**Lifting mobile robot with deck, 600 kg**

**Who and why**
- Spare-parts warehouses move heavy boards of goods with hand trucks. They want a self-driving robot that takes a board from a stand, carries it and sets it down.
- Product: a low driving base with a pedestal and a wide flat deck that lifts.
- The warehouse runs its own fleet and pays for repairs. One technician must change a battery or a wheel drive within an hour, with the deck in place.

**Load and duty**
- 600 kg on the deck; centre of mass up to 350 mm above it and within 80 mm of its middle.
- At least 1.0 m/s laden.
- Full lift in 4 s or less.
- 8 hours per charge, driving a third of the time; recharge within 2 hours.

**Must fit**
- Stands: open at one end, with side ledges 1,050 mm apart. Boards lie on the ledges; they are 1,150 mm wide and 800 mm long, underside 650 mm above the floor. Pass at least 15 mm below and lift at least 20 mm clear.
- Turn on the spot within 1,650 mm.
- At most 270 kg empty, for the goods lift.

**Site**
- Dry, dusty concrete, 5 to 35 °C.
- Existing 5% ramps and 8 mm door sills, crossed laden.
- People share the aisles: ISO 3691-4.

**Business**
- 300 a year.
- Selling price about 28,000 euros, cost to build below 17,000.
- The maker is a machine builder with its own metal shop. No single tool may cost over 15,000 euros.

**Design reasoning**

**1. What 600 kg asks for**

I budget 240 kg for the robot, so 840 kg rolls.
- Ramp: 840 x 9.81 x 0.05 = 412 N. Rolling, at an assumed 1.5%, adds 124 N.
- Safety stop at 0.6 m/s² down the ramp: 840 x (0.6 + 0.49) = 916 N.
- Lift: the load and about 100 kg of moving structure, 7 kN.

**2. Keep the weight low and let the pedestal ride**

The lift could sit under the deck on a fixed pedestal, but its motor and levers would then stand half a metre up. I put it in a 253 mm high base and raise pedestal and deck together.

The deck surface moves from 620 to 680 mm, 30 mm either side of the boards' underside. Over its contact edges the deck measures 1,270 x 940 mm and turns in 1,485 mm. It carries three small load stops. The front two reach 631 mm at most and pass under the boards. The rear one reaches 656 mm, so the robot enters a stand nose first and backs out.

**3. Six wheels that all bear**

Two drive wheels in the middle turn the robot on the spot; four castors steady it. Sprung drive wheels are the usual answer. For a friction of 0.5 their springs would have to press with 916 / 0.5 = 1.8 kN, three quarters of the empty robot's 2.35 kN, which leaves the four castors a quarter.

Instead, a rocker on each side carries a drive wheel and a front castor, each 175 mm from its pivot. The rear castors share a beam that rocks on its middle. The body stands on three pivots, and the drive wheels carry a third of any centred load: 2.8 kN laden. The downhill stop then asks for a friction of 916 / 2,770 = 0.33. Backward with the load 80 mm aft it is 916 / 1,900 = 0.48, so laden it must descend nose first.

- Forward tipping: that stop, with the load 80 mm forward, gives about 670 N m about the front pivots; weight holds with 600 x 9.81 x 0.095 + 240 x 9.81 x 0.175 = 970 N m.
- Sideways: a load 80 mm off moves the common centre 600 x 80 / 840 = 57 mm. On the level, the support is at least 130 mm wide on that side. With that centre about 820 mm up, a curve may take 9.81 x 73 / 820 = 0.87 m/s²: at 1.2 m/s the control must keep to radii over 1.7 m.

**4. Wheel drives that come out through the arch**

The ramp takes (412 + 124) x 0.09 / 2 = 24 N m a wheel. A 2.4 N m servo and a 20:1 reducer give 43 N m after losses. At 1.2 m/s the motor turns at 2,550 rpm.

The reducer screws to the rocker from outside. Its 110 mm seat passes the motor, which is 107 mm over its rounded corners, so the drive is changed with the deck in place.

**5. One motor for four corners**

Four screw jacks with a belt would also keep the deck level, but they mean four screws and nuts to buy, grease and replace in dust. One crank should cost less. It turns a hexagonal shaft through a rod; tie rods bring a second shaft along; four 70 mm levers push the deck up through links. Two posts guide it. Shafts and rods run in dry bushes.

- Crank: 7 kN x 30 mm = 210 N m, against the reducer's 300.
- Motor: 210 / 300 = 0.7 N m before losses, against 1.9.
- Reducer bearings: 7 kN about 57 mm out is 400 N m of tilt, against ratings of 10 kN and 600 N m. That they hold for both at once is to be confirmed.
- Gear bracket: its two screws alone would hold the rod's 7 kN by friction with little to spare. A shoulder on the chassis behind it takes the push, at 7,000 / (17 x 12) = 34 MPa. Both its dowels sit in slots, or one would meet the push first.
- At both ends of the stroke the crank is near dead centre, so the load puts little torque on the motor. A brake holds it anywhere.
- Shafts are 42CrMo4, 40 mm across flats; levers, rods and brackets are S355 plate.

**6. A cast floor, a light deck**

The chassis holds some eighty threads and seats at three main heights. A welded steel frame would need the same milling after welding, and weigh more. A die-casting tool breaks the tool limit. I sand-cast it in A356-T6, with an 8 mm floor and ribs under the loads.

Mass settles two materials. The casting weighs about 17 kg; in iron it would gain 28. The 4 mm aluminium deck top weighs 12 kg; in steel it would gain 23. Both together give 291 kg, over the limit. The pedestal frame is mild steel tube under 1.5 mm sheet, which is cheap to weld.

**7. People beside an overhanging deck**

The deck reaches 160 mm past the base at the ends and 145 mm at the sides. Scanners look out through slots at front and rear; contact edges run round the base, but for the wheel arches, and round the deck. A third edge sits where the lift closes, and sends it back up. Behind it a bellows shuts the gap.

The scanners leave a wedge beside each flank unseen, so turns on the spot are held to 0.12 m/s at the deck's corners.

**8. Power and leads**

A 48 V, 31.5 Ah lithium iron phosphate pack gives 1,512 Wh, or 189 W over 8 hours. The 24 V units draw 120 W at most. Driving laden takes 124 N x 1.2 m/s = 150 W at the wheels for a third of the time.

Most leads to the rear pass the lift's levers in two ducts. Those to the deck rise through one grommet in loops that take the 60 mm stroke. Wheel motor leads hang free to the rockers.

**Making, at 300 a year**
- Chassis: sand cast, then pads, the gear bracket's shoulder, blind threads and seats cut in one set-up.
- Plates, levers and rods: laser cut, then bored. Those that set a pivot's end play are milled from 20 to 19 mm.
- Pins, posts and shafts: turned, with hardened and ground journals.
- Covers: vacuum-formed ABS with routed openings, which asks for draft and round corners. Injection moulds this size break the tool limit.
- Wheels: turned iron hubs with polyurethane moulded on.
- Deck and pedestal: sawn tube and laser-cut sheet, welded, drilled afterwards.
- Bought: motors, reducers, castors, bushes, battery, electronics, contact edges, bellows.

**Assembly and service**
1. Press posts and dowels into the chassis; fit buffers, rockers and rear beam.
2. Fit the lift's gear motor, push its bracket back against the shoulder and tighten it before the front shaft covers a screw; then servo drives, floor camera, shafts, side beams and rods.
3. Add battery, electronics tray, scanners and leads.
4. Fit covers, then wheel drives through the arches, lid and bellows.
5. Lower the lift plate over its posts; bolt on pedestal and deck.
6. In service, battery and tray lift out through a side hatch and the service lid. For a wheel drive, lift the tray and pull the plugs beneath it, jack up that side and take off the wheel.

**Check against the brief**
- 600 kg: met by calculation for drive and castors (270 kg at most in the 0.6 m/s² stop, rated 300) and for the lift's torque; its reducer's bearings are to be confirmed under push and tilt together. The strength of deck, linkage, casting, rockers and rear beam is still to be calculated.
- Load position: met in the 0.6 m/s² stop. Above about 1.6 m/s² on the level, or 1.1 down the ramp, a load 80 mm forward lifts the tail. The tyres grip well enough for that, so after a pressed contact edge the drives limit the braking to 0.8 m/s² (670 x 1.29 / 1.09 = 790 of 970 N m): to be tested. If the drives fail, the wheels' holding brakes stop the robot alone. At 1.8 N m each, with the reducers' losses, they give 1.8 x 20 / 0.9 x 2 / 0.09 = 890 N, and rolling adds 124, against the 916 of the stop down the ramp; at about 2.4 N m the tail lifts. Their torque is catalogued as a minimum, so the most they grip is to be measured. Creeping straight, as with a scanner's field muted, is held to 0.08 m/s: the robot then runs on 0.08² / 1.6 = 4 mm plus response, of the deck edge's 10, where 0.12 m/s would take 9. Turns on the spot keep their speed: the deck's corners, 742 mm out against the wheels' 289, slow at 0.8 x 742 / 289 = 2.1 m/s², in 3.5 mm, which leaves 6.5 / 120 = 0.054 s for the response; if it takes longer, turns must slow. A load pin and the lift motor's current check it fore and aft; nothing checks it sideways: missed. The rockers' pivots need load pins too; their ports and the way of their leads through the base are to be worked out.
- Speed laden: met, 1.2 m/s. Lift: met, about 3 s.
- Stands: met in width and height, 940 mm wide; 19 mm below the boards at the taller front stop, 30 mm of clear lift. Lengthwise the deck's nose passes a centred board by 635 - 400 = 235 mm; whether the closed end leaves that room is to be asked of the buyer.
- Turning: met, 1,485 mm. Mass: 240 kg, an estimate to be weighed.
- Ramp: met, 24 of 43 N m; laden, down it nose first only.
- Sills: missed from rest; the laden robot can't start with its castors against one. It then backs off 200 mm, less than the 350 from one axle to the next, and takes a run. At 0.3 m/s it has 38 J. With the load 80 mm aft the rear pivot, 535 mm behind the front ones, carries 840 x (175 + 57) / 535 = 364 kg; raising that by 8 mm takes 29 J. The impact costs part of the rest: to be worked out and tested; if it fails, the castors need larger wheels.
- 8 hours: not shown. 120 + 150 / 3 = 170 of 189 W leaves 19 for losses and lifts; the mean draw is to be worked out, and if it is over, the battery must grow. One-hour repairs: to be tested. Recharge: 16 A for 2 hours, against contacts for 30; to be tested.
- Heat: over 15 K casting and steel part by 0.08 mm between the posts; their play takes 0.1, used up at 20 K. The base's own heat comes on top, so the casting's temperature is to be worked out and the play enlarged to suit. The electronics in the closed base are to be tested at 35 °C.
- Dust: dry bushes and sealed bearings; wear to be tested.
- ISO 3691-4: missed beside the flanks, where the scanners leave a wedge unseen and the boards overhang the deck's contact edges by 105 mm a side. A safety scanner on each flank must cover its wedge out past the boards; its place and cost are to be worked out. The rest is to be assessed.
- Cost and tool limit: not costed; quotes are needed before release. The single lift motor, sand casting, formed covers and welded tube serve them.
- Weak spots: some casting bosses are fed through thin floor, so the first casting is sectioned or X-rayed. Some pivot blocks may need fitting by hand on their dowels. By estimate, about 80 kg on the deck's front edge lifts the empty robot's tail. The rockers' buffers stop it 535 x sin 2.2° = 21 mm up; to tip on over the front castors takes about 240 x 0.3 / 0.3 = 240 kg.

The model below has neither the flank scanners nor the rockers' load pins. I hold its release for both, for the strength calculation and the quotes, and for the tests of the braking limit and the run at sills.

design.py (build123d, millimetres) builds the pieces and their assembly, and ends with product, the parts list, where each made piece names the folder of its shop programs. Its other words: bodies: what moves as one, the first standing still; joins: how the copies of a body hold; joints: a tree, each at 0 in the pose drawn; stops: copies that meet at the end of a range; loops: pins that close a linkage; couples: gears, screws, belts and cables; rolls: how it runs on the floor; cables: drawn only; order: each copy with the way it comes from, and how far; show: about six seconds of the product at work; along: threaded on before the wire is fixed; slings: cloth or cord fast to two bodies; carries: the load of its use; yearly: how many are made in a year; spec: the ratings, loads, sizes and flows of such a product; drives: what moves each axis; tools: tool points with their payload; tolerances: datums, sizes and fits that matter, by piece. Part 1 of 5:

FILE: design.py
"""Warehouse lifting mobile robot, 600 kg, with a pedestal and deck carrier. The nose points to -x."""
import functools
import math

from build123d import *

SIDES = (-1, 1)  # left, right
ON_BASE = (Align.CENTER, Align.CENTER, Align.MIN)
PITCH = {3: 0.5, 4: 0.7, 5: 0.8, 6: 1, 8: 1.25, 10: 1.5}  # ISO coarse threads
CLEAR = {3: 3.4, 4: 4.5, 5: 5.5, 6: 6.6, 8: 9, 10: 11}  # ISO 273 clearance holes
LEAD_IN = 0.5  # chamfer of bores and shaft ends
TIGHT, FREE = 0.04, 0.04  # on a shaft: more in a press fit, less in a running fit
PLATE = 20  # steel plate of rockers, beams, blocks and cranks
FACED = 19  # as rolled it is 19.4 to 21.3, so whatever sets a pivot's end play is milled to this on both faces

# ---- Covers
SHELL_X, SHELL_Y, SHELL_R = 280, 144, 172  # centres and radius of the corners, at the skirt
SKIRT_Z, COVER_TOP = 50, 227
WALL, COVER_EDGE, BROW_EDGE, TOOL_EDGE = 3, 3.7, 4.4, 1.5  # wall; radius of the edges outside and inside
COVER_DRAFT = 1
COVER_SEAM, BROW_GAP = 1, 0.3  # the brow's gap lies under the lid
BOND_LINE, BROW_TAPE, BROW_TAPE_Z = 1, (170, 30), 201  # foam tape at the brow's back takes the scatter of two formed walls
BROW_BACK_TOP, BROW_BACK_Y = 219, 301  # its back wall ends below the front cover's edge
ARCH_R = 107
SLOT_FLOOR, SLOT_ROOF = 146, 179  # the laser's slot
SLOT_BACK_X, SLOT_BACK_Y, SLOT_END_X, SLOT_BACK_R = 347, 90, 282, 100  # its swept-back wall
WELL_X, WELL_L, WELL_W = 400, 87, 120  # the scanner's well in the slot's floor
NOTCH_X, NOTCH_L, NOTCH_TOP = 352, 28, 181  # behind the well, so that the cover slides off past the scanner
ROUTED_R = 4.5  # corners of routed openings
CORNER_TOP = 131  # the black corner fields
CORNER_END_Y = (136, 185)  # their slanted edge across the nose, at the skirt and at the top
FRONT_CORNER_X, REAR_CORNER_X = (224, 271), (308, 311)  # their edge on the flank, likewise
BEVEL_W, BEVEL_DEPTH, BEVEL_TOP = 13, 2, 122  # the facet along each slanted edge of the nose, and where it begins to run out
PANEL_T, PANEL_LEG, PANEL_TOP = 3, 68, 139
LIGHT_Z, LIGHT_H, LIGHT_END_X, LIGHT_END_Y = 198, 16, 288, 158
LENS_R, LENS_T, LENS_GAP = 165, 5, 0.1
WINDOW_W, WINDOW_TOP, WINDOW_T, WINDOW_SEAT = 126, 220, 4, 444.5
SERVICE_W, FRONT_SERVICE_X, REAR_SERVICE_X, SERVICE_R = 400, 303, 345, 10  # openings in the covers' tops
REAR_SLOT_W = 556  # round both corners, so that the scanner sees 186 degrees
LINER_X, LINER_BEND, LINER_GAP, LINER_CLEAR = 377, 3, 0.2, 2  # the channel that shuts that slot: its back, its bends, its bond line, its room round the scanner
CHARGE_Z, CHARGE_W, CHARGE_H = 78, 96, 34  # opening for the charger's brushes
BROW_CABLE_AT, BROW_CABLE = (40, 204), 20  # y, z and size of the cable hole through brow and front cover
LID_T, LID_LENS_HOLE = 2, 40
SERVICE_X, SERVICE_Y, SERVICE_STEP, SERVICE_LAP = (-195, 254), (164, 148), 168, 4  # opening in the lid, which passes tray and battery
SERVICE_SCREWS, SERVICE_TAB, INSERT_D, INSERT_L = [(x, s * y) for x, y in ((-191, 100), (120, 159)) for s in SIDES], 20, 7.1, 6
SEAM_T, SEAM_H, SEAM_PROUD = 12, 8, 1  # the black seam, a contact edge under the pedestal's rim that sends the lift back up
SEAM_LEAD_AT, SEAM_LEAD, SEAM_SPIGOT, SEAM_SLOT = (436, -8), 4, (7, 5), 12  # its lead goes straight down through the lid and a slot in the rear cover
BELLOWS_INSET, BELLOWS_DEPTH, BELLOWS_PLIES, BELLOWS_PLY = 11.5, 12, 14, 0.5  # behind it, closing the lift's gap

# ---- Chassis casting
RIM_X, RIM_Y, RIM_R = 294.5, 145, 148
GROUND_GAP, FLOOR_T, RIB_T, CAST_DRAFT, CAST_R = 25, 8, 9, 1.5, 3
FLOOR_Z = GROUND_GAP + FLOOR_T
RIM_TOP, RIB_TOP, WALL_TOP, PAD_Z, TOWER_Z = 48, 46, 105, 50, 120
WHEEL_BAY, WHEEL_BAY_R = (96, 222), 20  # half length, inner edge
CASTOR_HOLE, CAMERA_HOLE = 140, (64, 62)  # the floor camera sees 100 x 100 of floor through it
CROSS_RIB_X, CROSS_RIB_T, CROSS_RIB_KNEE = (-215, -45), 18, 150  # they take the con rod's thrust
CABLE_PASS_Y, CABLE_PASS_Z = 122, 70  # the cross wall is low at its ends, where the harness crosses it
TAIL_WALL_X, TAIL_WALL_T, KEEL_Y, KEEL_T, KEEL_END = 260, 22, 52, 14, 336  # cross wall and keels, which carry the rear beam: 30 MPa laden, 60 in a 2 g bump
TAIL_PLINTH, CASTOR_RING, CASTOR_RING_X = (72, 156), 160, 358  # under that beam's blocks; the rib round each rear castor's hole
FEED_RIB_T = 24  # low ribs through which the risers feed the heavy bosses near them
UNIT_BOSS = 14  # slim enough to freeze before the floor
BUMPER_DEPTH, BUMPER_H, BUMPER_END = 32, 24.5, 108

# ---- Wheels and suspension
WHEEL_D, WHEEL_W, AXLE_Z = 180, 50, 90
HUB_D, HUB_BORE, HUB_WEB, HUB_IN = 144, 128, 10, 24  # HUB_IN: rim inboard of the web
TREAD_T, TYRE_SIDE = 7, 5  # the tyre wraps a ridge on the hub
CAP_D, CAP_T, CAP_EDGE, CAP_SKIRT, CAP_WALL = 140, 3.5, 1, 14, 1.5
CAP_NOTCH = (10, 1.5)  # width and depth of the pry notch under its rim
CAP_TAB, CAP_BEAD, CAP_BEAD_Z, CAP_GROOVE = 14, 0.5, 10, (4, 0.6)  # four snap tabs, their bead, and width and depth of its groove in the hub
WHEEL_GEAR_Y = 234  # the rocker's inner face
ROCKER_Y = WHEEL_GEAR_Y + FACED / 2
# The body stands on three pivots, the two rockers' and the rear beam's, so all six wheels bear on any floor. The drive wheels carry a third of the weight.
# With 600 kg centred 400 above the raised deck, a safety stop asks friction of 0.17 of the tyres, and 0.35 with the load 100 aft down a 5% slope.
# The load belongs within 100 of the deck's middle: in that stop the tail stays down until it lies 180 forward (125 on the slope), and no castor takes over 270 kg.
PIVOT_X, PIVOT_Z, PIVOT_D, PIVOT_HUB = -175, 76, 25, 22
ROCKER_SWING = (3.3, 2.2)  # the drive wheel 10 up and 7 down: a 10 mm step takes 2.2, the foot of a 5% slope 1.9; the bumper stays 15 off the floor
ROCKER_NOSE, ROCKER_TAIL, ROCKER_BACK, ROCKER_WAIST, ROCKER_CREST, ROCKER_TOP = -385, 126, 106, 118, (132, 136), 158
ROCKER_HOLDS = [(-270, 100), (95, 95)]  # holes that hold it while it is bored
FRONT_CASTOR, REAR_CASTOR = (-350, 182), (360, 150)
CASTOR_H, CASTOR_D, CASTOR_W, CASTOR_TRAIL = 100, 75, 60, 20
CASTOR_PLATE, CASTOR_HOLES, CASTOR_PAD = (80, 100, 8), (60, 80), (84, 104, 10)
CASTOR_PAD_REACH, CASTOR_PAD_R = 80, 15  # outboard it runs on under the rocker, which is welded to its top along both sides
BUFFER_D, BUFFER_H, BUFFER_STUD, BUFFER_X = 25, 10, 15, (-285, 114)
REAR_PAD = (104, 84)  # the rear castors' plates lie lengthwise, which leaves the beam a deep neck
BEAM_TOP, BEAM_WAIST, BEAM_GAP, BEAM_SHOULDER = 138, 98, 66, 92  # the rear castors' beam; half its waist, under the scanner and its leads, and where it reaches its top
BEAM_SWING, BEAM_BUFFER_Y = 2, 62  # one rear castor 10 above the other
LOAD_PIN_HEAD, LOAD_PIN_SOCKET, LOAD_PIN_FLAT = 16, 32, (8, 1)  # its pivot is a load pin: the amplifier's length, its socket's height; length and depth of the flat for the set screw
BLOCK_L, BLOCK_FOOT, BLOCK_R, BLOCK_HOLES, BLOCK_DOWELS, FOOT_L = 76, 16, 21, 58, 34, 28  # the dowels aim the drive wheels
BUSH_OD, BUSH_L, BUSH_FLANGE, BUSH_WALL, END_PLAY = 28, 15, 35, 1.5, 0.2  # flanged composite bush 25 x 28 x 16.5
BLOCK_OFFSET = FACED + BUSH_WALL + END_PLAY

# ---- Servo motors (80 mm flange) and planetary reducers
MOTOR_SQUARE, MOTOR_SPIGOT, MOTOR_CIRCLE, MOTOR_SHAFT, MOTOR_FLANGE = 80, 70, 90, 19, 10
WHEEL_MOTOR_L, LIFT_MOTOR_L = 142, 128
MOTOR_SHAFT_L, MOTOR_KEY, MOTOR_KEY_TOP = 35, 6, 12  # parallel key DIN 6885 6 x 6 x 25
GEAR_FLANGE_T, LIFT_FLANGE_T, GEAR_NOSE = 8, 10, 42
# A wheel's reducer is screwed to its rocker from outside, and its seat passes the motor: with the wheel off and the plugs out, both draw out through the arch.
GEAR_BODY, GEAR_FLANGE, GEAR_FLATS, GEAR_CIRCLE, GEAR_HEAD = 96, 150, 130, 128, 100  # the wheels' reducers, size 90
LIFT_BODY, LIFT_FLANGE, LIFT_FLATS, LIFT_CIRCLE = 116, 148, 128, 134  # the lift's, size 110
GEAR_SPIGOT, GEAR_RING, GEAR_SCREW_ANGLES = 110, 76, (0, 45, 135, 180, 225, 315)  # of either; the radius of the plate round it
OUTPUT_D, OUTPUT_Z, OUTPUT_T, OUTPUT_CIRCLE = 96, 54, 11.5, 80
WHEEL_GEAR_L, LIFT_GEAR_L, WHEEL_PILOT, CRANK_PILOT = 30, 70, 50, 32
WHEEL_RATIO, LIFT_RATIO, SUN_D, HUB_SCREW_Z = 20, 300, 32, 10

# ---- Lift
STROKE, BASE_TOP, LIFT_PLATE_T = 60, 253, 10
SHAFT_X, SHAFT_Z, SHAFT_HEX, HEX_PLAY = (-210, 265), 145, 40, 0.06  # under the con rod's 7 kN the front one leans 0.02 over the length of a bush
DIMPLE_D, DIMPLE_PILOT, DIMPLE_DEPTH, CONE_TIP = 7, 2.5, 4, 2  # the set screws' cones enter dimples, which place the arms along the shafts
LEVER, TIE_ARM, TIE_ANGLE, LINK = 70, 58, -97, 97
ARM_HUB, ARM_EYE, ARM_Y = 34, 18, 180
GEAR_X, GEAR_Y, GEAR_Z = -112, 40, 100  # mounting face of the lift's reducer; its motor has 36 of room to draw back
THROW, CON_ROD, CRANK_D = 30, 100, 98
BRACKET_HOLES, BRACKET_L, BRACKET_FOOT, BRACKET_SOLE = 174, 198, 22, 38
BRACKET_STOP, BRACKET_STOP_T, BRACKET_STOP_X = 62, 20, (-10, 2)  # the chassis's shoulder behind the bracket, which takes the con rod's push: top, width and the centres of its round ends
DOWEL_D, DOWEL_L, DOWEL_HOLES, DOWEL_DRILL = 8, 20, 140, 7.8
DOWEL_SLOT = (10, DOWEL_D + FREE)  # length and width (8 E9) for the rear dowel of each side beam and both of the gear bracket
STUD_D, STUD_COLLAR, COLLAR_T, STUD_END = 20, 26, 1, 2
PIN_HEAD, PIN_SINK, PIN_TIGHT = (23, 1.5), (24, 2.5), 0.06  # the con rod's two pins, 20 x6, are pressed in from behind: diameter and depth of head and counterbore
ROD_W, ROD_T, ROD_BORE = 34, 15, 23  # wrapped bush 20 x 23 x 15
SHIM_D, SHIM_T = 28, 1.5  # DIN 988 rings between rod and circlip, picked from 0.2 to 2.1 in all to suit the rod's plate, which is 14.4 to 16.3 as rolled
CLIP_T, CLIP_GROOVE, CLIP_SLOT = 1.2, 19, 1.5  # DIN 471 20 x 1.2
LUG_W, LUG_HOLES, LUG_THREAD, LUG_PILOT = 46, 30, 13, 8.2  # a dowel in each lug finds its pilot hole in the lift plate
SIDE_BEAM_Y, SIDE_BEAM_TOP, SIDE_BEAM_END = 204, 168, 13
SIDE_BEAM_HOLES, SIDE_BEAM_DOWELS, SIDE_BEAM_SINK, SIDE_BEAM_ARCH = (-262, -80, 86, 297), (-115, 210), 18, (66, 146)
GUIDE_X, GUIDE_Y, GUIDE_D, GUIDE_ROOM, GUIDE_CIRCLE = 160, 256, 60, 38, 49
GUIDE_PLAY, STOP_PAD_T = 0.1, 3  # the play takes the casting's growth with heat, the pad the crank's last 0.8 mm to dead centre
SWITCH_AT, SWITCH_L, SWITCH_GAP, SWITCH_PITCH = [(GUIDE_X, 129), (-173, 160)], 38, 1.2, 1  # M8 x 1; one sees the guide sleeve under 8 mm of lift, one the front bell crank over 40
POST_SEAT, POST_THREAD, GUIDE_BUSH_L, LANDING_D, LANDING_T, STOP_D, STOP_T = 45, 18, 25, 46, 5, 36, 4
KEY_HOLE, LIFT_WINDOWS = 14, [(-355, 0, 100, 330), (335, 0, 80, 70), (-45, -250, 260, 68), (-45, 250, 260, 68)]
SWING = math.degrees(math.asin(STROKE / 2 / LEVER))  # of a lever, each way from level
LEVER_TURN = 180 + SWING  # lowered
PLATE_UNDER = BASE_TOP - LIFT_PLATE_T
LUG_Z = SHAFT_Z - STROKE / 2 + LINK
GUIDE_FOOT = TOWER_Z + LANDING_T
POST_TOP = GUIDE_FOOT + 2 * GUIDE_BUSH_L + STROKE + STOP_PAD_T

# ---- Electrics
PILLAR_HEX, PILLAR_STUD, PILLAR_THREAD = 16, 14, 14
FRONT_PILLARS = [(x, s * y) for x, y in ((-118, 278), (-318, 95)) for s in SIDES]
REAR_PILLARS = [(x, s * y) for x, y in ((203, 278), (360, 250)) for s in SIDES]
TRAY_T, TRAY_X, TRAY_W, TRAY_HOLES_X, TRAY_HOLES_Y = 3, (-176, 44), 320, (-56, 34), 153  # its screws lie inside the lid's opening
TRAY_Z = SIDE_BEAM_TOP + TRAY_T
LEDGE_X, LEDGE_IN, LEDGE_T, LEDGE_HOLES_X, LEDGE_THREAD = (-68, 44), 144, 4, (-50, 26), 10  # let into the side beams, under the tray
BATTERY_AT, BATTERY, BATTERY_SINK, BATTERY_HOLES = (142, 0), (190, 290, 165), 14, [(x, s * 156) for x in (-65, 15) for s in SIDES]
DRIVE_AT, DRIVE, DRIVE_HOLES = [(x, -10) for x in (-330, -288, -246)], (36, 116, 64), [(0, s * 65) for s in SIDES]
CHOPPER_AT, CHOPPER, CHOPPER_SOCKET = (-372, -10), (36, 116, 34), -44
DUCT_AT, DUCT, DUCT_WALL, DUCT_FEET = [(172, s * 177) for s in SIDES], (120, 24, 34), 1.5, [(s * 30, 0) for s in SIDES]  # they lead the harness under the lift's levers
CONTACTOR_AT, CONTACTOR, CONTACTOR_HOLES = (262, -252), (50, 50, 58), [(s * 32, 0) for s in SIDES]
CONVERTER_AT, CONVERTER, CONVERTER_HOLES = (268, 252), (96, 50, 40), [(s * 55, 0) for s in SIDES]
IMU_AT, IMU, IMU_HOLES = (296, 0), (32, 32, 20), [(0, s * 23) for s in SIDES]
COMPUTER_AT, COMPUTER, COMPUTER_HOLES = (-92, 96), (130, 96, 44), [(a * 71, b * 35) for a in SIDES for b in SIDES]
SAFETY_AT, SAFETY, SAFETY_HOLES = (-112, -16), (90, 56, 36), [(s * 51, 0) for s in SIDES]
CODE_CAMERA, CODE_CAMERA_HOLES = (44, 44, 26), [(0, s * 28) for s in SIDES]
CAMERA_PLATE, CAMERA_SEAT, CAMERA_BOSSES = (44, 108, 3), 105, [(6, s * 46) for s in SIDES]  # the floor camera hangs under it, its lens 65 above the floor
BATTERY_SOCKETS, BATTERY_SOCKET, BATTERY_SOCKET_X = (-118, -78, 78, 118), (24, 30, 18), 28  # on its top: drives, charge, CAN, 24 V converter
BATTERY_GRIP, BATTERY_BAR, BREAKER_AT, FUSE_CAPS = (80, 110, 44), (20, 12), (-50, -100), [(-50, y) for y in (85, 115)]  # sunk handle, main breaker, fuses of the thin leads
DISCONNECT_X = 58  # the socket of its disconnect loop, between the cells and all else
DRIVE_SOCKETS = (-42, -14, 14, 42)  # supply, motor and brake, encoder, CAN and safe torque off
LOGIC_SOCKET_AT, LOGIC_SOCKET = (-11, 46), (10, 8, 24)  # x and z on its right end: 24 V for logic and brake, in and out
MOTOR_SOCKETS = [(44, 40), (37, 12)]  # power and brake, encoder: from the axis and from the motor's back
CONTACTOR_STUDS, JUNCTION_SOCKETS, PLUG_PITCH = [(s * 13, 0) for s in SIDES], [(s * 18, y) for s in SIDES for y in (-56, -28, 0, 28, 56)], 18
EAR_T = 3  # mounting flanges of the bought units
BOARD, BOARD_T, BOARD_INSET, BOARD_AT, STANDOFF_L, STANDOFF_D = (96, 84), 1.6, 5, [(-10, -100), (-122, -100)], 10, 4.2
BOARD_HOLES = [(a * (BOARD[0] / 2 - BOARD_INSET), b * (BOARD[1] / 2 - BOARD_INSET)) for a in SIDES for b in SIDES]
BUS_STUDS, DRIVE_PLUGS = [(-12, 20), (12, 20)], [(x, -BOARD[1] / 2) for x in (-27, 0, 27)]  # on the power board
FUSE_PEGS, FUSE_PEG_D = [(x + 3, -3) for x, y in DRIVE_PLUGS], 2.4
LIGHT_PLUGS = {"supply": (-28, 33), "computer": (-15, 33), "safety": (-2, 33), "drives": (11, 33), "CAN": (27, 33), **{f"strip {k + 1}": (18 * k - 27, -32) for k in range(4)}, "switch 1": (-36, -8), "switch 2": (-36, -19)}
SCANNER_X, SCANNER_Z, SCANNER, SCANNER_HEAD, SCANNER_HOLES = 400, 102, (84, 108, 42), (70, 32), [(a * 14, b * 46) for a in SIDES for b in SIDES]
SCANNER_SOCKET_Z, SCANNER_SOCKET_L = 22, 9  # an M12 socket in the middle of each side (IEC 61076-2-101)
PLUG_D, PLUG_H, PLUG_THREAD, PLUG_AXIS, PLUG_L = 15, 24, 7, 17, 28  # its angled plug
STAND_T, STAND_BEND, STAND_WEB, STAND_FOOT, STAND_W, STAND_SHELF = 3, 3, 428, 32, 158, 54
STAND_HOLES, STAND_CABLE = [(406, s * 69) for s in SIDES], 20
CHARGER, CHARGER_HOLES, CHARGER_PAD, CHARGER_POLES, CHARGER_COLLAR = (86, 26, 14), 72, (24, 18, 8), 32, (19.5, 8)  # the collar leads its wires through the stand
DEPTH_CAMERA, DEPTH_CAMERA_X, DEPTH_CAMERA_HOLES = (24, 110, 28), -430, 90
JUNCTION_AT, JUNCTION, JUNCTION_HOLES = (300, 200), (60, 140, 30), [(0, s * 77) for s in SIDES]
GROMMET_AT, GROMMET_D = (318, 0), 40
RISERS = {"trunk": (-10, 0, 8), "screen": (12, 0, 5), "left aerial": (-7, -11, 3), "right aerial": (-7, 11, 3), "switch in": (4, -9, 7), "switch out": (4, 9, 7)}  # cables in it: x, y, diameter

# ---- Carrier
PEDESTAL_L, PEDESTAL_W, PEDESTAL_R, PEDESTAL_Z = 442, 313, 170, 240  # half sizes
SKIN_T, HATCH_L, HATCH_GAP, HATCH_CLEAR, DECK_GAP = 1.5, 242, 1, 5.5, 0.3  # the frame's holes are all drilled after welding
HATCH_ROWS, HATCH_PITCH, HATCH_EDGE_X, HATCH_EDGE_Z = (263, 498), 210, 231, (283, 476)
DECK_L, DECK_W, DECK_R, DECK_UNDER, DECK_TOP = 615, 450, 100, 534, 616  # half sizes
DECK_T, MAT_T, MAT_INSET, SOFFIT_T, SOFFIT_LAP = 4, 4, 3, 1, 17
EDGE_Z, EDGE_DEPTH, EDGE_H = 585, 20, 15
SIDE_STOP_AT, SIDE_STOP, SIDE_STOP_HOLES = (-510, 420), (70, 16, 15), 44
SIDE_PAD, SIDE_PAD_EDGE = (80, 16, 8), 3  # on the left a low pad stands in the stop's place
DECK_POST_AT, DECK_POST_D, DECK_POST_H = (440, 322), 22, 40
POST_X, FOOT_T, FOOT_END, FOOT_HOLES = 240, 20, 165, (190, 250)
POST_TUBE, BEAM_TUBE, CROSS_TUBE, RAIL_BAR = (40, 40, 4), (40, 60, 4), (40, 40, 2), (16, 8)  # width, height, wall
CROSS_X, DECK_SCREW_X = (-480, -240, 0, 240, 480), (-560, -280, 0, 280, 560)
FRAME_Y = PEDESTAL_W - SKIN_T - POST_TUBE[0] / 2
FRAME_TOP = DECK_TOP - DECK_T
POST_L = FRAME_TOP - BEAM_TUBE[1] - BASE_TOP - FOOT_T
RAIL_L, LONG_BEAM_L = 2 * POST_X - POST_TUBE[0], 2 * (DECK_L - SKIN_T)
CROSS_L, OUTRIGGER_L = 2 * FRAME_Y - BEAM_TUBE[0], DECK_W - SKIN_T - FRAME_Y - BEAM_TUBE[0] / 2
HATCH_HOLES = [(k * HATCH_PITCH, z) for z in HATCH_ROWS for k in (-1, 0, 1)] + [(s * HATCH_EDGE_X, z) for s in SIDES for z in HATCH_EDGE_Z]
SCREEN_Z, SCREEN, SCREEN_CUT, SCREEN_HOLES = 440, (136, 104, 8), (112, 80), (124, 92)  # rear panel
SCREEN_DEPTH, PANEL_DEPTH = 28, 30  # behind the rear panel
PANEL_HOLE = 22.3  # IEC 60947-5-1 panel hole
RESET_AT, RELEASE_AT, AERIALS_AT, POWER_AT, SOUNDER_AT = (-112, 450), (112, 450), [(s * 112, 340) for s in SIDES], (-66, 340), (66, 340)
MAIN_SWITCH_AT, MAIN_SWITCH, MAIN_SWITCH_BODY, MAIN_SWITCH_HOLES = (0, 340), (68, 68, 8), (54, 56), 52  # the battery's isolator: front plate, body, screws
MAIN_SWITCH_POLES, SWITCH_HANDLE = [(s * 12, -44) for s in SIDES], (56, 14, 22)  # across and behind the panel, under its terminal cover
STOP_BUTTON_X, STOP_BUTTON_Z, STOP_HEAD_D, STOP_TRAVEL = 490, 556, 32, 4  # in the deck's rim, rear left and front right, flush with its contact edge


# ======================================================================== geometry helpers
def polar(r, degrees, about=(0, 0)):
    return about[0] + r * math.cos(math.radians(degrees)), about[1] + r * math.sin(math.radians(degrees))


def heading(a, b):
    return math.degrees(math.atan2(b[1] - a[1], b[0] - a[0]))


def circle_of(diameter, count, start=0):
    return [polar(diameter / 2, start + 360 * k / count) for k in range(count)]


def grid(length, width):
    return [(a * length / 2, b * width / 2) for a in SIDES for b in SIDES]


def shifted(at, points):
    return [(at[0] + x, at[1] + y) for x, y in points]


def both_sides(x, y):
    return [(x, s * y) for s in SIDES]


def crank_angle(lever_turn):
    """The crank's direction when the levers stand at lever_turn; its pin passes below the axis."""
    eye, axis = polar(LEVER, lever_turn + 90, (SHAFT_X[0], SHAFT_Z)), (GEAR_X, GEAR_Z)
    reach = math.dist(eye, axis)
    return heading(axis, eye) + math.degrees(math.acos((THROW**2 + reach**2 - CON_ROD**2) / (2 * THROW * reach)))


def shell_r(z):
    return SHELL_R - (z - SKIRT_Z) * math.tan(math.radians(COVER_DRAFT))


def brow_r(z):
    return shell_r(COVER_TOP) - (COVER_TOP - z) * math.tan(math.radians(COVER_DRAFT))


def stop_face(arm, swing):
    """Height of the face that meets a buffer when an arm of this length has swung."""
    return round(PAD_Z + BUFFER_H + (arm + BUFFER_D / 2 - 2) * math.sin(math.radians(swing)), 1)


def drill_depth(m, thread):
    return thread + 3 * PITCH[m]


def tap_holes(m, thread, places):
    """Blind tapped holes in the part being built, each down the -z of its place."""
    with Locations(*places):
        Cylinder(m / 2, thread, align=(Align.CENTER, Align.CENTER, Align.MAX), mode=Mode.SUBTRACT)
        Cylinder(round(m - PITCH[m] + 0.01, 1) / 2, drill_depth(m, thread), align=(Align.CENTER, Align.CENTER, Align.MAX), mode=Mode.SUBTRACT)


def dowel_holes(depth, places):
    with Locations(*places):
        Cylinder(DOWEL_D / 2, depth, align=(Align.CENTER, Align.CENTER, Align.MAX), mode=Mode.SUBTRACT)
        Cylinder(DOWEL_DRILL / 2, depth + 1, align=(Align.CENTER, Align.CENTER, Align.MAX), mode=Mode.SUBTRACT)


def dowel_slot(depth, place):
    """Opens a dowel's hole along the x of its place, in line with the other dowel: it holds across, and takes up the error of their distance."""
    with BuildSketch(place) as slot:
        SlotOverall(*DOWEL_SLOT)
    extrude(slot.sketch, amount=-depth, mode=Mode.SUBTRACT)


def through_holes(diameter, points):
    with Locations(*points):
        Hole(diameter / 2)


def seats(diameter, points, top):
    """Bored seats with a lead-in, through the part being built."""
    with Locations(*[(x, y, top) for x, y in points]):
        CounterSinkHole(diameter / 2, diameter / 2 + LEAD_IN, counter_sink_angle=90)


def crank_pin_seat(place):
    """Down the -z of its place: a counterbore for the pin's head, then the seat with its lead-in."""
    with Locations(place):
        Hole(PIN_SINK[0] / 2, PIN_SINK[1])
    with Locations(place * Pos(0, 0, -PIN_SINK[1])):
        CounterSinkHole(STUD_D / 2, STUD_D / 2 + LEAD_IN, counter_sink_angle=90)


def countersinks(m, points, top):
    """For ISO 10642 heads."""
    with Locations(*[(x, y, top) for x, y in points]):
        CounterSinkHole(CLEAR[m] / 2, 1.12 * m, counter_sink_angle=90)


def turned(profile):
    """A solid of revolution about z from (radius, z) corners."""
    with BuildPart() as part:
        with BuildSketch(Plane.XZ):
            Polygon(*profile, align=None)
        revolve(axis=Axis.Z)
    return part.part


def plan(half_length, half_width, radius, inset=0):
    with BuildSketch() as outline:
        RectangleRounded(2 * (half_length - inset), 2 * (half_width - inset), radius - inset)
    return outline.sketch


def band(half_length, half_width, radius, thickness, start):
    """One end of a rounded outline as a thin U, from x = start on."""
    with BuildSketch() as u:
        add(plan(half_length, half_width, radius))
        add(plan(half_length, half_width, radius, thickness), mode=Mode.SUBTRACT)
        with Locations((start, 0)):
            Rectangle(2 * half_length, 3 * half_width, align=(Align.MIN, Align.CENTER), mode=Mode.INTERSECT)
    return u.sketch


def u_path(half_length, half_width, radius, start):
    with BuildLine() as path:
        FilletPolyline((start, -half_width), (half_length, -half_width), (half_length, half_width), (start, half_width), radius=radius)
    return path.wire()


# ======================================================================== covers
def slot_back(z, inset):
    """Corners of the slot's back wall at height z, right to left."""
    grow = shell_r(z) - SHELL_R - inset
    sweep_back = math.atan2(SLOT_BACK_X - SLOT_END_X, SHELL_Y + SHELL_R - SLOT_BACK_Y)
    half = [(-SLOT_END_X - grow * math.tan(math.pi / 4 - sweep_back / 2), SHELL_Y + SHELL_R + grow), (-SLOT_BACK_X - grow, SLOT_BACK_Y + grow * math.tan(sweep_back / 2))]
    return half + [(x, -y) for x, y in reversed(half)]


@functools.cache
def cover_body(slotted, inset=0, below=0, past=0):
    """A cover's outside, nose toward -x; with an inset, the room in it, which is also its forming tool."""
    foot = SKIRT_Z - below
    radius = shell_r(foot) - inset
    with BuildPart() as hull:
        with BuildSketch(Plane.XY.offset(foot)):
            RectangleRounded(2 * (SHELL_X + radius), 2 * (SHELL_Y + radius), radius)
        extrude(amount=(SLOT_FLOOR if slotted else COVER_TOP) - inset - foot, taper=COVER_DRAFT)
        fillet(hull.edges().group_by(Axis.Z)[-1], TOOL_EDGE if inset else COVER_EDGE)
    with BuildPart() as body:
        if slotted:
            with BuildSketch(Plane.XY.offset(foot)) as upper:
                Polygon((SHELL_X / 2, SHELL_Y + radius), *slot_back(foot, inset), (SHELL_X / 2, -SHELL_Y - radius), align=None)
                fillet(upper.vertices().filter_by_position(Axis.Y, -SHELL_Y, SHELL_Y), SLOT_BACK_R - inset)
                fillet([v for v in upper.vertices() if abs(v.Y) > SHELL_Y], COVER_EDGE + 1.5 + radius - shell_r(COVER_TOP))
            extrude(amount=COVER_TOP - inset - foot, taper=COVER_DRAFT)
            fillet(body.edges().group_by(Axis.Z)[-1], TOOL_EDGE if inset else COVER_EDGE)
        add(hull.part)
        split(bisect_by=Plane.YZ.offset(past - COVER_SEAM / 2), keep=Keep.BOTTOM)
    return body.part


@functools.cache
def brow_body(inset=0, above=0):
    """The band over the slot, a shallow tray that opens upward."""
    top = COVER_TOP - BROW_GAP + above
    radius = brow_r(top) - inset
    with BuildPart() as body:
        with BuildSketch(Plane.XY.offset(top)) as rim:
            with Locations((-SHELL_X, 0)):
                SlotCenterToCenter(2 * SHELL_Y, 2 * radius, rotation=90)
            (end_x, end_y), (back_x, back_y) = slot_back(top, -inset - BOND_LINE)[:2]
            run = (end_x - back_x) / (end_y - back_y)
            half = [(0, end_y + SLOT_BACK_Y), (end_x + run * SLOT_BACK_Y, end_y + SLOT_BACK_Y), (back_x, back_y)]
            Polygon(*half, *[(x, -y) for x, y in reversed(half)], align=None, mode=Mode.SUBTRACT)
            fillet([v for v in rim.vertices() if abs(abs(v.Y) - back_y) < 0.01], SLOT_BACK_R + shell_r(top) - SHELL_R + inset + BOND_LINE)
            fillet(rim.vertices().group_by(Axis.X)[-1], COVER_EDGE + 2 - inset)
        extrude(amount=SLOT_ROOF + inset - top, taper=COVER_DRAFT)
        fillet(body.edges().group_by(Axis.Z)[0], TOOL_EDGE if inset else BROW_EDGE)
    return body.part


def slanted_edge(ends):
    """A corner field's edge from below the skirt to its top, as (along, z)."""
    run = (ends[1] - ends[0]) / (CORNER_TOP - SKIRT_Z)
    return [(ends[0] - run * PLATE, SKIRT_Z - PLATE), (ends[1], CORNER_TOP)]


def corner_cutter(flank, nose):
    """Both corner openings: one sketch (x, z) routed from each flank, one (y, z) from the nose."""
    with BuildPart() as cutter:
        extrude(Plane.XZ.offset(SHELL_Y + SHELL_R / 2) * flank, amount=SHELL_R)
        extrude(Plane.YZ.offset(-SHELL_X - SHELL_R / 2) * nose, amount=-SHELL_R)
        with Locations((-SHELL_X, -SHELL_Y, SKIRT_Z - PLATE)):
            Cylinder(LENS_R - 4, COVER_TOP, align=ON_BASE, mode=Mode.SUBTRACT)
        mirror(about=Plane.XZ)
    return cutter.part


def field_sketch(ends):
    with BuildSketch() as field:
        Polygon(*[(-u, z) for u, z in slanted_edge(ends)], (-DECK_L, CORNER_TOP), (-DECK_L, SKIRT_Z - PLATE), align=None)
        fillet(field.vertices().group_by(Axis.Y)[-1].sort_by(Axis.X)[-1], ROUTED_R)
    return field.sketch


def light_sketch(end):
    with BuildSketch() as opening:
        with Locations((-end, LIGHT_Z)):
            RectangleRounded(SHELL_X, LIGHT_H, ROUTED_R, align=(Align.MAX, Align.CENTER))
    return opening.sketch


def top_opening(service_x, rear=False):
    """Open toward the seam, so that the cover slides off lengthwise, past the lugs and, at the rear, the guides and the seam edge's lead."""
    with BuildSketch() as opening:
        with Locations((SERVICE_R, 0)):
            Rectangle(service_x + SERVICE_R, SERVICE_W, align=(Align.MAX, Align.CENTER))
            if rear:
                Rectangle(GUIDE_X + GUIDE_D / 2 + 3 + SERVICE_R, 2 * GUIDE_Y + GUIDE_D + 6, align=(Align.MAX, Align.CENTER))
        fillet([v for v in opening.vertices() if abs(v.Y) < GUIDE_Y or v.X > 0], SERVICE_R)
        if rear:
            fillet([v for v in opening.vertices() if abs(v.Y) > GUIDE_Y and v.X < -GUIDE_X], GUIDE_D / 2)
            with Locations((-service_x, -SEAM_LEAD_AT[1])):
                SlotCenterToCenter(2 * (SEAM_LEAD_AT[0] - service_x), SEAM_SLOT)
    return opening.sketch


def cut_cover_openings(corner_x, opening, pillars):
    """What both covers have: wheel arches, corner fields, the service opening and screw holes."""
    with BuildSketch() as arch:
        with Locations((0, AXLE_Z)):
            Circle(ARCH_R)
            Rectangle(2 * ARCH_R, AXLE_Z, align=(Align.CENTER, Align.MAX))
    extrude(Plane.XZ * arch.sketch, amount=DECK_W, both=True, mode=Mode.SUBTRACT)
    add(corner_cutter(field_sketch(corner_x), field_sketch(CORNER_END_Y)), mode=Mode.SUBTRACT)
    with BuildSketch() as top:
        add(opening)
        with Locations(*pillars):
            Circle(CLEAR[6] / 2)
    extrude(Plane.XY.offset(COVER_TOP + 1) * top.sketch, amount=-WALL - 2, mode=Mode.SUBTRACT)


def cut_brow_cable_hole():
    with Locations(Location((-SLOT_BACK_X, *BROW_CABLE_AT), (0, 90, 0))):
        Cylinder(BROW_CABLE / 2, 2 * PLATE, mode=Mode.SUBTRACT)


BEVEL_HEIGHTS = [SKIRT_Z - 2 + (BEVEL_TOP - SKIRT_Z + 2) * k / 4 for k in range(5)] + [CORNER_TOP]


def bevel_point(z, share):
    """On the right facet, so much of its width in from the corner field's edge."""
    (low, bottom), (high, top) = slanted_edge(CORNER_END_Y)
    edge = low + (high - low) * (z - bottom) / (top - bottom)
    outer, inner = (Vector(-SHELL_X - math.sqrt(shell_r(z) ** 2 - max(y - SHELL_Y, 0) ** 2), y, z) for y in (edge, edge - BEVEL_W))
    run_out = (BEVEL_DEPTH + 1) * max(z - BEVEL_TOP, 0) / (CORNER_TOP - BEVEL_TOP)
    return outer + (inner - outer) * share + Vector(BEVEL_DEPTH * (1 - share) - run_out, 0, 0)


def bevel_cutter():
    sections = [Face(Wire.make_polygon([bevel_point(z, -0.2), bevel_point(z, 1.3), bevel_point(z, -0.2) - (3 * WALL, 0, 0)])) for z in BEVEL_HEIGHTS]
    with BuildPart() as cutter:
        loft(sections[:-1])
        loft(sections[-2:])
        mirror(about=Plane.XZ)
    return cutter.part


def make_front_cover():
    with BuildPart() as cover:
        add(cover_body(True))
        add(cover_body(True, WALL, 10, 10), mode=Mode.SUBTRACT)
        cut_cover_openings(FRONT_CORNER_X, top_opening(FRONT_SERVICE_X), FRONT_PILLARS)
        add(bevel_cutter(), mode=Mode.SUBTRACT)
        with BuildSketch(Plane.XY.offset(SLOT_FLOOR + 1)):
            with Locations((-WELL_X, 0)):
                RectangleRounded(WELL_L, WELL_W, ROUTED_R)
        extrude(amount=-WALL - 2, mode=Mode.SUBTRACT)
        with BuildSketch(Plane.XY.offset(NOTCH_TOP)):
            with Locations((-NOTCH_X, 0)):
                RectangleRounded(NOTCH_L, WELL_W, ROUTED_R)
        extrude(amount=CORNER_TOP - NOTCH_TOP, mode=Mode.SUBTRACT)
        cut_brow_cable_hole()
    return cover.part


def make_rear_cover():
    """Built nose toward -x like the front one, and turned round in the robot."""
    with BuildPart() as cover:
        add(cover_body(False))
        add(cover_body(False, WALL, 10, 10), mode=Mode.SUBTRACT)
        cut_cover_openings(REAR_CORNER_X, top_opening(REAR_SERVICE_X, rear=True), [(-x, y) for x, y in REAR_PILLARS])
        add(corner_cutter(light_sketch(LIGHT_END_X), light_sketch(LIGHT_END_Y)), mode=Mode.SUBTRACT)
        with BuildSketch(Plane.YZ.offset(-SHELL_X - SHELL_R / 2)):
            with Locations((0, (SLOT_FLOOR + SLOT_ROOF) / 2)):
                RectangleRounded(REAR_SLOT_W, SLOT_ROOF - SLOT_FLOOR, ROUTED_R)
            with Locations((0, CHARGE_Z)):
                RectangleRounded(CHARGE_W, CHARGE_H, ROUTED_R)
        extrude(amount=-SHELL_R, mode=Mode.SUBTRACT)
    return cover.part


LINER_ROUND = LINER_BEND + WALL
LINER_R = round(shell_r(SLOT_ROOF + WALL) - WALL - LINER_GAP, 1), round(shell_r(SLOT_FLOOR) - WALL - LINER_GAP, 1)  # of its roof and its floor, which follow the cover
LINER_BODY, LINER_HEAD = SCANNER[1] / 2 + LINER_CLEAR, (SCANNER_HEAD[0] + LINER_CLEAR) / 2  # half widths of its opening
LINER_Y = round(SHELL_Y + math.sqrt(LINER_R[0] ** 2 - (LINER_X + LINER_ROUND - SHELL_X) ** 2) - 1)


def liner_leaf(radius):
    """Roof or floor, from its bend to the cover."""
    with BuildSketch() as leaf:
        add(plan(SHELL_X + radius, SHELL_Y + radius, radius))
        with Locations((LINER_X + LINER_ROUND, 0)):
            Rectangle(SHELL_R, 2 * LINER_Y, align=(Align.MIN, Align.CENTER), mode=Mode.INTERSECT)
    return leaf.sketch


def liner_window():
    """In the robot's y and z: the scanner's outline, over which the cover slides on."""
    low, high = SLOT_FLOOR + LINER_BEND, SLOT_ROOF - LINER_BEND
    half = [(LINER_BODY, SCANNER_Z), (LINER_BODY, low), (LINER_HEAD - LINER_BEND, low), (LINER_HEAD, high), (LINER_HEAD, SLOT_ROOF)]
    with BuildSketch() as window:
        Polygon(*half, *[(-y, z) for y, z in reversed(half)], align=None)
    return window.sketch


def make_slot_liner():
    """Floor, back wall and roof of the rear slot, which keep hands, strapping and splashes from the lift and the contactor."""
    with BuildPart() as liner:
        with BuildSketch(Plane.XZ) as section:
            with Locations((LINER_X, (SLOT_FLOOR + SLOT_ROOF) / 2)):
                RectangleRounded(SHELL_R, SLOT_ROOF - SLOT_FLOOR + 2 * WALL, LINER_ROUND, align=(Align.MIN, Align.CENTER))
            offset(section.sketch, -WALL, mode=Mode.SUBTRACT)
        extrude(amount=LINER_Y, both=True)
        split(bisect_by=Plane.YZ.offset(LINER_X + LINER_ROUND), keep=Keep.BOTTOM)
        for radius, z in zip(LINER_R, (SLOT_ROOF, SLOT_FLOOR - WALL)):
            extrude(Plane.XY.offset(z) * liner_leaf(radius), amount=WALL)
        extrude(Plane.YZ * liner_window(), amount=DECK_L, mode=Mode.SUBTRACT)
        with Locations((LINER_X, 0, SLOT_ROOF)):
            Box(2 * LINER_ROUND, 2 * LINER_HEAD, 2 * WALL, mode=Mode.SUBTRACT)
    return liner.part


def brow_back_outline():
    """A slot along the rim of the brow's back wall."""
    (end_x, end_y), (back_x, back_y) = slot_back(COVER_TOP, -WALL / 2)[:2]
    half = [(back_x + (end_x - back_x) * (BROW_BACK_Y - back_y) / (end_y - back_y), BROW_BACK_Y), (back_x, back_y)]
    with BuildSketch() as slot:
        with BuildLine():
            FilletPolyline(*half, *[(x, -y) for x, y in reversed(half)], radius=SLOT_BACK_R)
            offset(amount=ROUTED_R)
        make_face()
    return slot.sketch


def make_brow():
    with BuildPart() as brow:
        add(brow_body())
        add(brow_body(WALL, 10), mode=Mode.SUBTRACT)
        extrude(Plane.XY.offset(BROW_BACK_TOP) * brow_back_outline(), amount=PLATE, dir=(0, 0, 1), mode=Mode.SUBTRACT)
        add(corner_cutter(light_sketch(LIGHT_END_X), light_sketch(LIGHT_END_Y)), mode=Mode.SUBTRACT)
        with BuildSketch(Plane.YZ.offset(-WINDOW_SEAT)):
            with Locations((0, WINDOW_TOP)):
                RectangleRounded(WINDOW_W, WINDOW_TOP - SLOT_FLOOR, ROUTED_R, align=(Align.CENTER, Align.MAX))
        extrude(amount=-PLATE, mode=Mode.SUBTRACT)
        with Locations(*[(x, y, SLOT_ROOF) for x, y in both_sides(DEPTH_CAMERA_X, DEPTH_CAMERA_HOLES / 2)]):
            Cylinder(CLEAR[4] / 2, 3 * WALL, mode=Mode.SUBTRACT)
        cut_brow_cable_hole()
    return brow.part


def make_brow_tape():
    with BuildPart() as tape:
        Box(*BROW_TAPE, BOND_LINE, align=ON_BASE)
    return tape.part


def window_outline():
    with BuildSketch() as pane:
        Rectangle(WINDOW_W - 2 * LENS_GAP, WINDOW_TOP - LENS_GAP - SLOT_ROOF, align=(Align.CENTER, Align.MIN))
        fillet(pane.vertices().group_by(Axis.Y)[-1], ROUTED_R)
    return pane.sketch

def make_window():
    with BuildPart() as window:
        extrude(window_outline(), amount=WINDOW_T)
    return window.part


PANEL_R = round(shell_r(PANEL_TOP) - WALL - 0.05, 1)
PANEL_H = PANEL_TOP - SKIRT_Z


def make_corner_panel():
    with BuildPart() as panel:
        with BuildSketch():
            add(plan(PANEL_R + 2 * PANEL_LEG, PANEL_R + 2 * PANEL_LEG, PANEL_R).moved(Pos(-2 * PANEL_LEG, -2 * PANEL_LEG)))
            add(plan(PANEL_R + 2 * PANEL_LEG, PANEL_R + 2 * PANEL_LEG, PANEL_R, PANEL_T).moved(Pos(-2 * PANEL_LEG, -2 * PANEL_LEG)), mode=Mode.SUBTRACT)
            with Locations((-PANEL_LEG, -PANEL_LEG)):
                Rectangle(2 * PANEL_R, 2 * PANEL_R, align=Align.MIN, mode=Mode.INTERSECT)
        extrude(amount=PANEL_H)
    return panel.part


LENS_FROM = math.degrees(math.asin((LIGHT_END_Y + 0.3 - SHELL_Y) / LENS_R))
LENS_SPAN = 90 - LENS_FROM - math.degrees(math.asin((LIGHT_END_X + 0.3 - SHELL_X) / LENS_R))
LENS_H = LIGHT_H - 2 * LENS_GAP


def make_light_bar():
    with BuildPart() as bar:
        with BuildSketch(Plane.XZ):
            with Locations((LENS_R + LENS_T / 2, 0)):
                Rectangle(LENS_T, LENS_H)
        revolve(axis=Axis.Z, revolution_arc=LENS_SPAN)
        fillet([e for e in bar.edges().filter_by(GeomType.LINE) if abs(e.length - LENS_T) < 0.01], ROUTED_R)
    return bar.part


def make_led_strip():
    with BuildPart() as strip:
        with BuildSketch(Plane.XZ.rotated((0, 0, 3))):
            with Locations((LENS_R - 1.5, 0)):
                Rectangle(3, 10)
        revolve(axis=Axis.Z, revolution_arc=LENS_SPAN - 6)
    return strip.part


LUG_X = [polar(LEVER, LEVER_TURN)[0] + x for x in SHAFT_X]
ROD_Y = PLATE / 2 + COLLAR_T + ROD_T / 2 + END_PLAY  # from the middle of an arm to the middle of its rod


def service_outline(grow=0, narrow=None):
    """Wide over the boards and the battery's flanges, narrow between the rear lugs."""
    (front, rear), wide = SERVICE_X, SERVICE_Y[0] + grow
    with BuildSketch() as outline:
        with Locations((front - grow, 0)):
            Rectangle(SERVICE_STEP - front + 2 * grow, 2 * wide, align=(Align.MIN, Align.CENTER))
            Rectangle(rear - front + 2 * grow, 2 * (narrow or SERVICE_Y[1] + grow), align=(Align.MIN, Align.CENTER))
        fillet(outline.vertices(), 6)
    return outline.sketch


def lid_outline():
    with BuildSketch() as lid:
        add(plan(SHELL_X + shell_r(COVER_TOP), SHELL_Y + shell_r(COVER_TOP), shell_r(COVER_TOP)))
        add(service_outline(), mode=Mode.SUBTRACT)
        for x, y in SERVICE_SCREWS:  # tabs for the service lid
            with Locations((x, y)):
                SlotCenterPoint((-5, 0) if x < 0 else (0, math.copysign(5, y)), (0, 0), SERVICE_TAB)
        with Locations(*[p for x in LUG_X for p in both_sides(x, ARM_Y - ROD_Y / 2 - 1)]):
            RectangleRounded(LUG_W + 10, 2 * ROD_Y + 12, 4, mode=Mode.SUBTRACT)
        for diameter, points in ((GUIDE_D + 6, both_sides(GUIDE_X, GUIDE_Y)), (INSERT_D, SERVICE_SCREWS), (GROMMET_D, [GROMMET_AT]), (SEAM_SPIGOT[0] + 0.5, [SEAM_LEAD_AT]), (CLEAR[5], FRONT_PILLARS + REAR_PILLARS)):
            with Locations(*points):
                Circle(diameter / 2, mode=Mode.SUBTRACT)
    return lid.sketch


def make_lid():
    with BuildPart() as lid:
        extrude(lid_outline(), amount=LID_T)
    return lid.part


def service_lid_outline():
    with BuildSketch() as lid:
        add(service_outline(SERVICE_LAP, SERVICE_Y[1] - 2))
        Circle(LID_LENS_HOLE / 2, mode=Mode.SUBTRACT)
        with Locations(*SERVICE_SCREWS):
            Circle(CLEAR[4] / 2, mode=Mode.SUBTRACT)
    return lid.sketch


def make_service_lid():
    with BuildPart() as lid:
        extrude(service_lid_outline(), amount=LID_T)
    return lid.part


LID_TOP = COVER_TOP + LID_T


def pedestal_ring(outer, inner):
    """Between two insets from the pedestal's outline."""
    return plan(PEDESTAL_L, PEDESTAL_W, PEDESTAL_R, outer) - plan(PEDESTAL_L, PEDESTAL_W, PEDESTAL_R, inner)


def make_seam_edge():
    """One length, whose ends meet at the rear."""
    with BuildPart() as edge:
        extrude(pedestal_ring(-SEAM_PROUD, SEAM_T - SEAM_PROUD), amount=SEAM_H)
        with Locations((PEDESTAL_L, 0)):
            Box(3 * SEAM_T, COVER_SEAM, 2 * SEAM_H, mode=Mode.SUBTRACT)
        with Locations(SEAM_LEAD_AT):
            Cylinder(SEAM_SPIGOT[0] / 2, SEAM_SPIGOT[1], align=(Align.CENTER, Align.CENTER, Align.MAX))  # the lead's moulded sleeve
    return edge.part


def make_bellows():
    """Folded flat between lid and lift plate. Its twelve free plies are 132 of cloth, for a gap of 74 at the most."""
    height, inside = PLATE_UNDER - LID_TOP, BELLOWS_INSET + BELLOWS_DEPTH
    pitch = (height - BELLOWS_PLY) / (BELLOWS_PLIES - 1)
    with BuildPart() as bellows:
        extrude(pedestal_ring(BELLOWS_INSET, inside), amount=height)
        for k in range(BELLOWS_PLIES - 1):
            fold = BELLOWS_PLY if k % 2 else -BELLOWS_PLY
            extrude(Plane.XY.offset(k * pitch + BELLOWS_PLY) * pedestal_ring(BELLOWS_INSET + fold, inside + fold), amount=pitch - BELLOWS_PLY, mode=Mode.SUBTRACT)
    return bellows.part


def make_bumper():
    """EPDM switching profile; its back follows the draft of the casting's rim."""
    lean = BUMPER_H * math.tan(math.radians(CAST_DRAFT))
    with BuildPart() as bumper:
        with BuildSketch(Plane((BUMPER_END, -RIM_Y - RIM_R, 0), (0, -1, 0), (-1, 0, 0))) as section:
            Polygon((0, 0), (BUMPER_DEPTH, 0), (BUMPER_DEPTH, 11), (BUMPER_DEPTH - 4, 13), (BUMPER_DEPTH - 4, BUMPER_H), (-lean, BUMPER_H), align=None)
            fillet([v for v in section.vertices() if v.X > BUMPER_DEPTH / 2 and not 1 < v.Y < BUMPER_H - 1], 7)
        sweep(path=u_path(RIM_X + RIM_R, RIM_Y + RIM_R, RIM_R, BUMPER_END))
    return bumper.part


# ======================================================================== chassis
GUIDES = both_sides(GUIDE_X, GUIDE_Y)
TOWERS = [(x, s * SIDE_BEAM_Y) for s in SIDES for x in SIDE_BEAM_HOLES]
DOWEL_TOWERS = [(x, s * SIDE_BEAM_Y) for s in SIDES for x in SIDE_BEAM_DOWELS]
BLOCK_SCREWS, BLOCK_PINS = ([p for s in SIDES for p in shifted((PIVOT_X, s * ROCKER_Y), grid(spacing, 2 * BLOCK_OFFSET))] + shifted((REAR_CASTOR[0], 0), grid(2 * BLOCK_OFFSET, spacing))
                            for spacing in (BLOCK_HOLES, BLOCK_DOWELS))
ROCKER_BUFFERS, BEAM_BUFFERS = [(x, s * ROCKER_Y) for s in SIDES for x in BUFFER_X], both_sides(REAR_CASTOR[0], BEAM_BUFFER_Y)
BRACKET_SCREWS, BRACKET_PINS = ([(GEAR_X + s * spacing / 2, GEAR_Y + PLATE / 2) for s in SIDES] for spacing in (BRACKET_HOLES, DOWEL_HOLES))
DOWELS = [(PAD_Z, BRACKET_PINS + BLOCK_PINS), (TOWER_Z, DOWEL_TOWERS)]  # height, places
UNIT_SCREWS = [p for at, holes in ((BATTERY_AT, BATTERY_HOLES), *[(at, DRIVE_HOLES) for at in (*DRIVE_AT, CHOPPER_AT)], (CONTACTOR_AT, CONTACTOR_HOLES), (CONVERTER_AT, CONVERTER_HOLES), (IMU_AT, IMU_HOLES))
               for p in shifted(at, holes)]
DUCT_BOSSES = [p for at in DUCT_AT for p in shifted(at, DUCT_FEET)]
STAND_SCREWS = [(s * x, y) for s in SIDES for x, y in STAND_HOLES]
CHASSIS_HOLDS = [p for x, y in ((-260, 150), (300, 85)) for p in both_sides(x, y)]  # it is screwed down through these to be milled; then they drain the floor
# Bosses as (diameter at the top, height, places), pads as (x, y, length, width), threads as (size, depth, height, places).
BOSSES = [(24, TOWER_Z, TOWERS), (18, TOWER_Z, DOWEL_TOWERS), (48, TOWER_Z, GUIDES), (16, CAMERA_SEAT, CAMERA_BOSSES), (BUFFER_D + 1, PAD_Z, ROCKER_BUFFERS + BEAM_BUFFERS), (22, PAD_Z, FRONT_PILLARS + REAR_PILLARS), (UNIT_BOSS, PAD_Z, UNIT_SCREWS + STAND_SCREWS + DUCT_BOSSES)]
RIM_TIES = (36, RIB_TOP, both_sides(GUIDE_X, RIM_Y + RIM_R - 23) + both_sides(*polar(RIM_R - 23, 25, (RIM_X, RIM_Y))))  # join the guides' bosses and the castors' rings to the rim
CASTOR_RINGS = (CASTOR_RING, PAD_Z - 1, both_sides(CASTOR_RING_X, REAR_CASTOR[1]))
PADS = [(PIVOT_X + 1, s * (ROCKER_Y + 1), BLOCK_L, 2 * BLOCK_OFFSET + PLATE) for s in SIDES] + [(REAR_CASTOR[0], 0, 2 * BLOCK_OFFSET + PLATE, BLOCK_L)]
PADS += [(GEAR_X + s * (BRACKET_L - BRACKET_SOLE) / 2, GEAR_Y + PLATE / 2, BRACKET_SOLE + 2, PLATE + 6) for s in SIDES]
CHASSIS_THREADS = [(5, 12, PAD_Z, UNIT_SCREWS + STAND_SCREWS), (5, 12, CAMERA_SEAT, CAMERA_BOSSES), (6, 17, PAD_Z, ROCKER_BUFFERS + BEAM_BUFFERS), (8, 17, PAD_Z, BLOCK_SCREWS + FRONT_PILLARS + REAR_PILLARS),
                   (8, 22, TOWER_Z, TOWERS)]


def chassis_ribs():
    """Each rib as its two ends, its height and its thickness."""
    first, second, third, last = SIDE_BEAM_HOLES
    line, (front, rear) = SIDE_BEAM_Y - 3, CROSS_RIB_X
    neighbours = [(BUFFER_X[0], ROCKER_Y), (PIVOT_X, SIDE_BEAM_Y), GUIDES[-1], REAR_PILLARS[-1]]  # of each tower: buffer's boss, rocker's pad, guide's boss, pillar's boss
    feeds = [((x, SIDE_BEAM_Y), neighbour) for x, neighbour in zip(SIDE_BEAM_HOLES, neighbours)]
    ribs = [((TAIL_WALL_X, -CABLE_PASS_Y), (TAIL_WALL_X, CABLE_PASS_Y), WALL_TOP - 2, TAIL_WALL_T)]
    ribs += [(*[(x, GEAR_Y + PLATE / 2) for x in BRACKET_STOP_X], BRACKET_STOP, BRACKET_STOP_T)]
    ribs += [((front, 4 - line), (front, line - 4), RIM_TOP + 1, CROSS_RIB_T), ((rear, -CROSS_RIB_KNEE), (rear, CROSS_RIB_KNEE), RIM_TOP + 1, CROSS_RIB_T)]
    for s in SIDES:
        ribs += [((first, s * line), (second, s * line), WALL_TOP, RIB_T), ((third, s * line), (last, s * line), WALL_TOP, RIB_T), ((GUIDE_X, s * line), (GUIDE_X, s * GUIDE_Y), WALL_TOP - 4, RIB_T)]
        ribs += [((TAIL_WALL_X, s * (CABLE_PASS_Y - RIB_T)), (TAIL_WALL_X, s * line), CABLE_PASS_Z, TAIL_WALL_T), ((TAIL_WALL_X, s * KEEL_Y), (KEEL_END, s * KEEL_Y), WALL_TOP - 4, KEEL_T)]
        ribs += [((-RIM_X - RIM_R + RIB_T, s * (FRONT_CASTOR[1] - 80)), (front, s * (FRONT_CASTOR[1] - 80)), RIB_TOP - 2, RIB_T), ((rear - 2, s * (CROSS_RIB_KNEE - 2)), (second, s * line), RIM_TOP - 1, CROSS_RIB_T)]
        ribs += [(*[(x, s * y) for x, y in ends], RIM_TOP, FEED_RIB_T) for ends in feeds]
    return ribs


def upstand(outline, top):
    """A drafted rib, boss or pad on the floor, with a fillet round its foot."""
    foot = offset(outline, CAST_R)
    with BuildPart() as part:
        extrude(Plane.XY.offset(FLOOR_Z) * foot, amount=-1)
        extrude(Plane.XY.offset(FLOOR_Z) * outline, amount=top - FLOOR_Z, taper=CAST_DRAFT)
        fillet(part.faces().filter_by(Plane.XY).sort_by(Axis.Z)[1].inner_wires()[0].edges(), CAST_R)
    return part.part


def small_boss(radius, top):
    """Lightly loaded, under the electrics."""
    slope, knee = math.tan(math.radians(CAST_DRAFT)), FLOOR_Z + CAST_R / 2
    return turned([(0, FLOOR_Z - 1), (radius + CAST_R / 2 + 1, FLOOR_Z - 1), (radius - slope * (knee - FLOOR_Z), knee), (radius - slope * (top - FLOOR_Z), top), (0, top)])
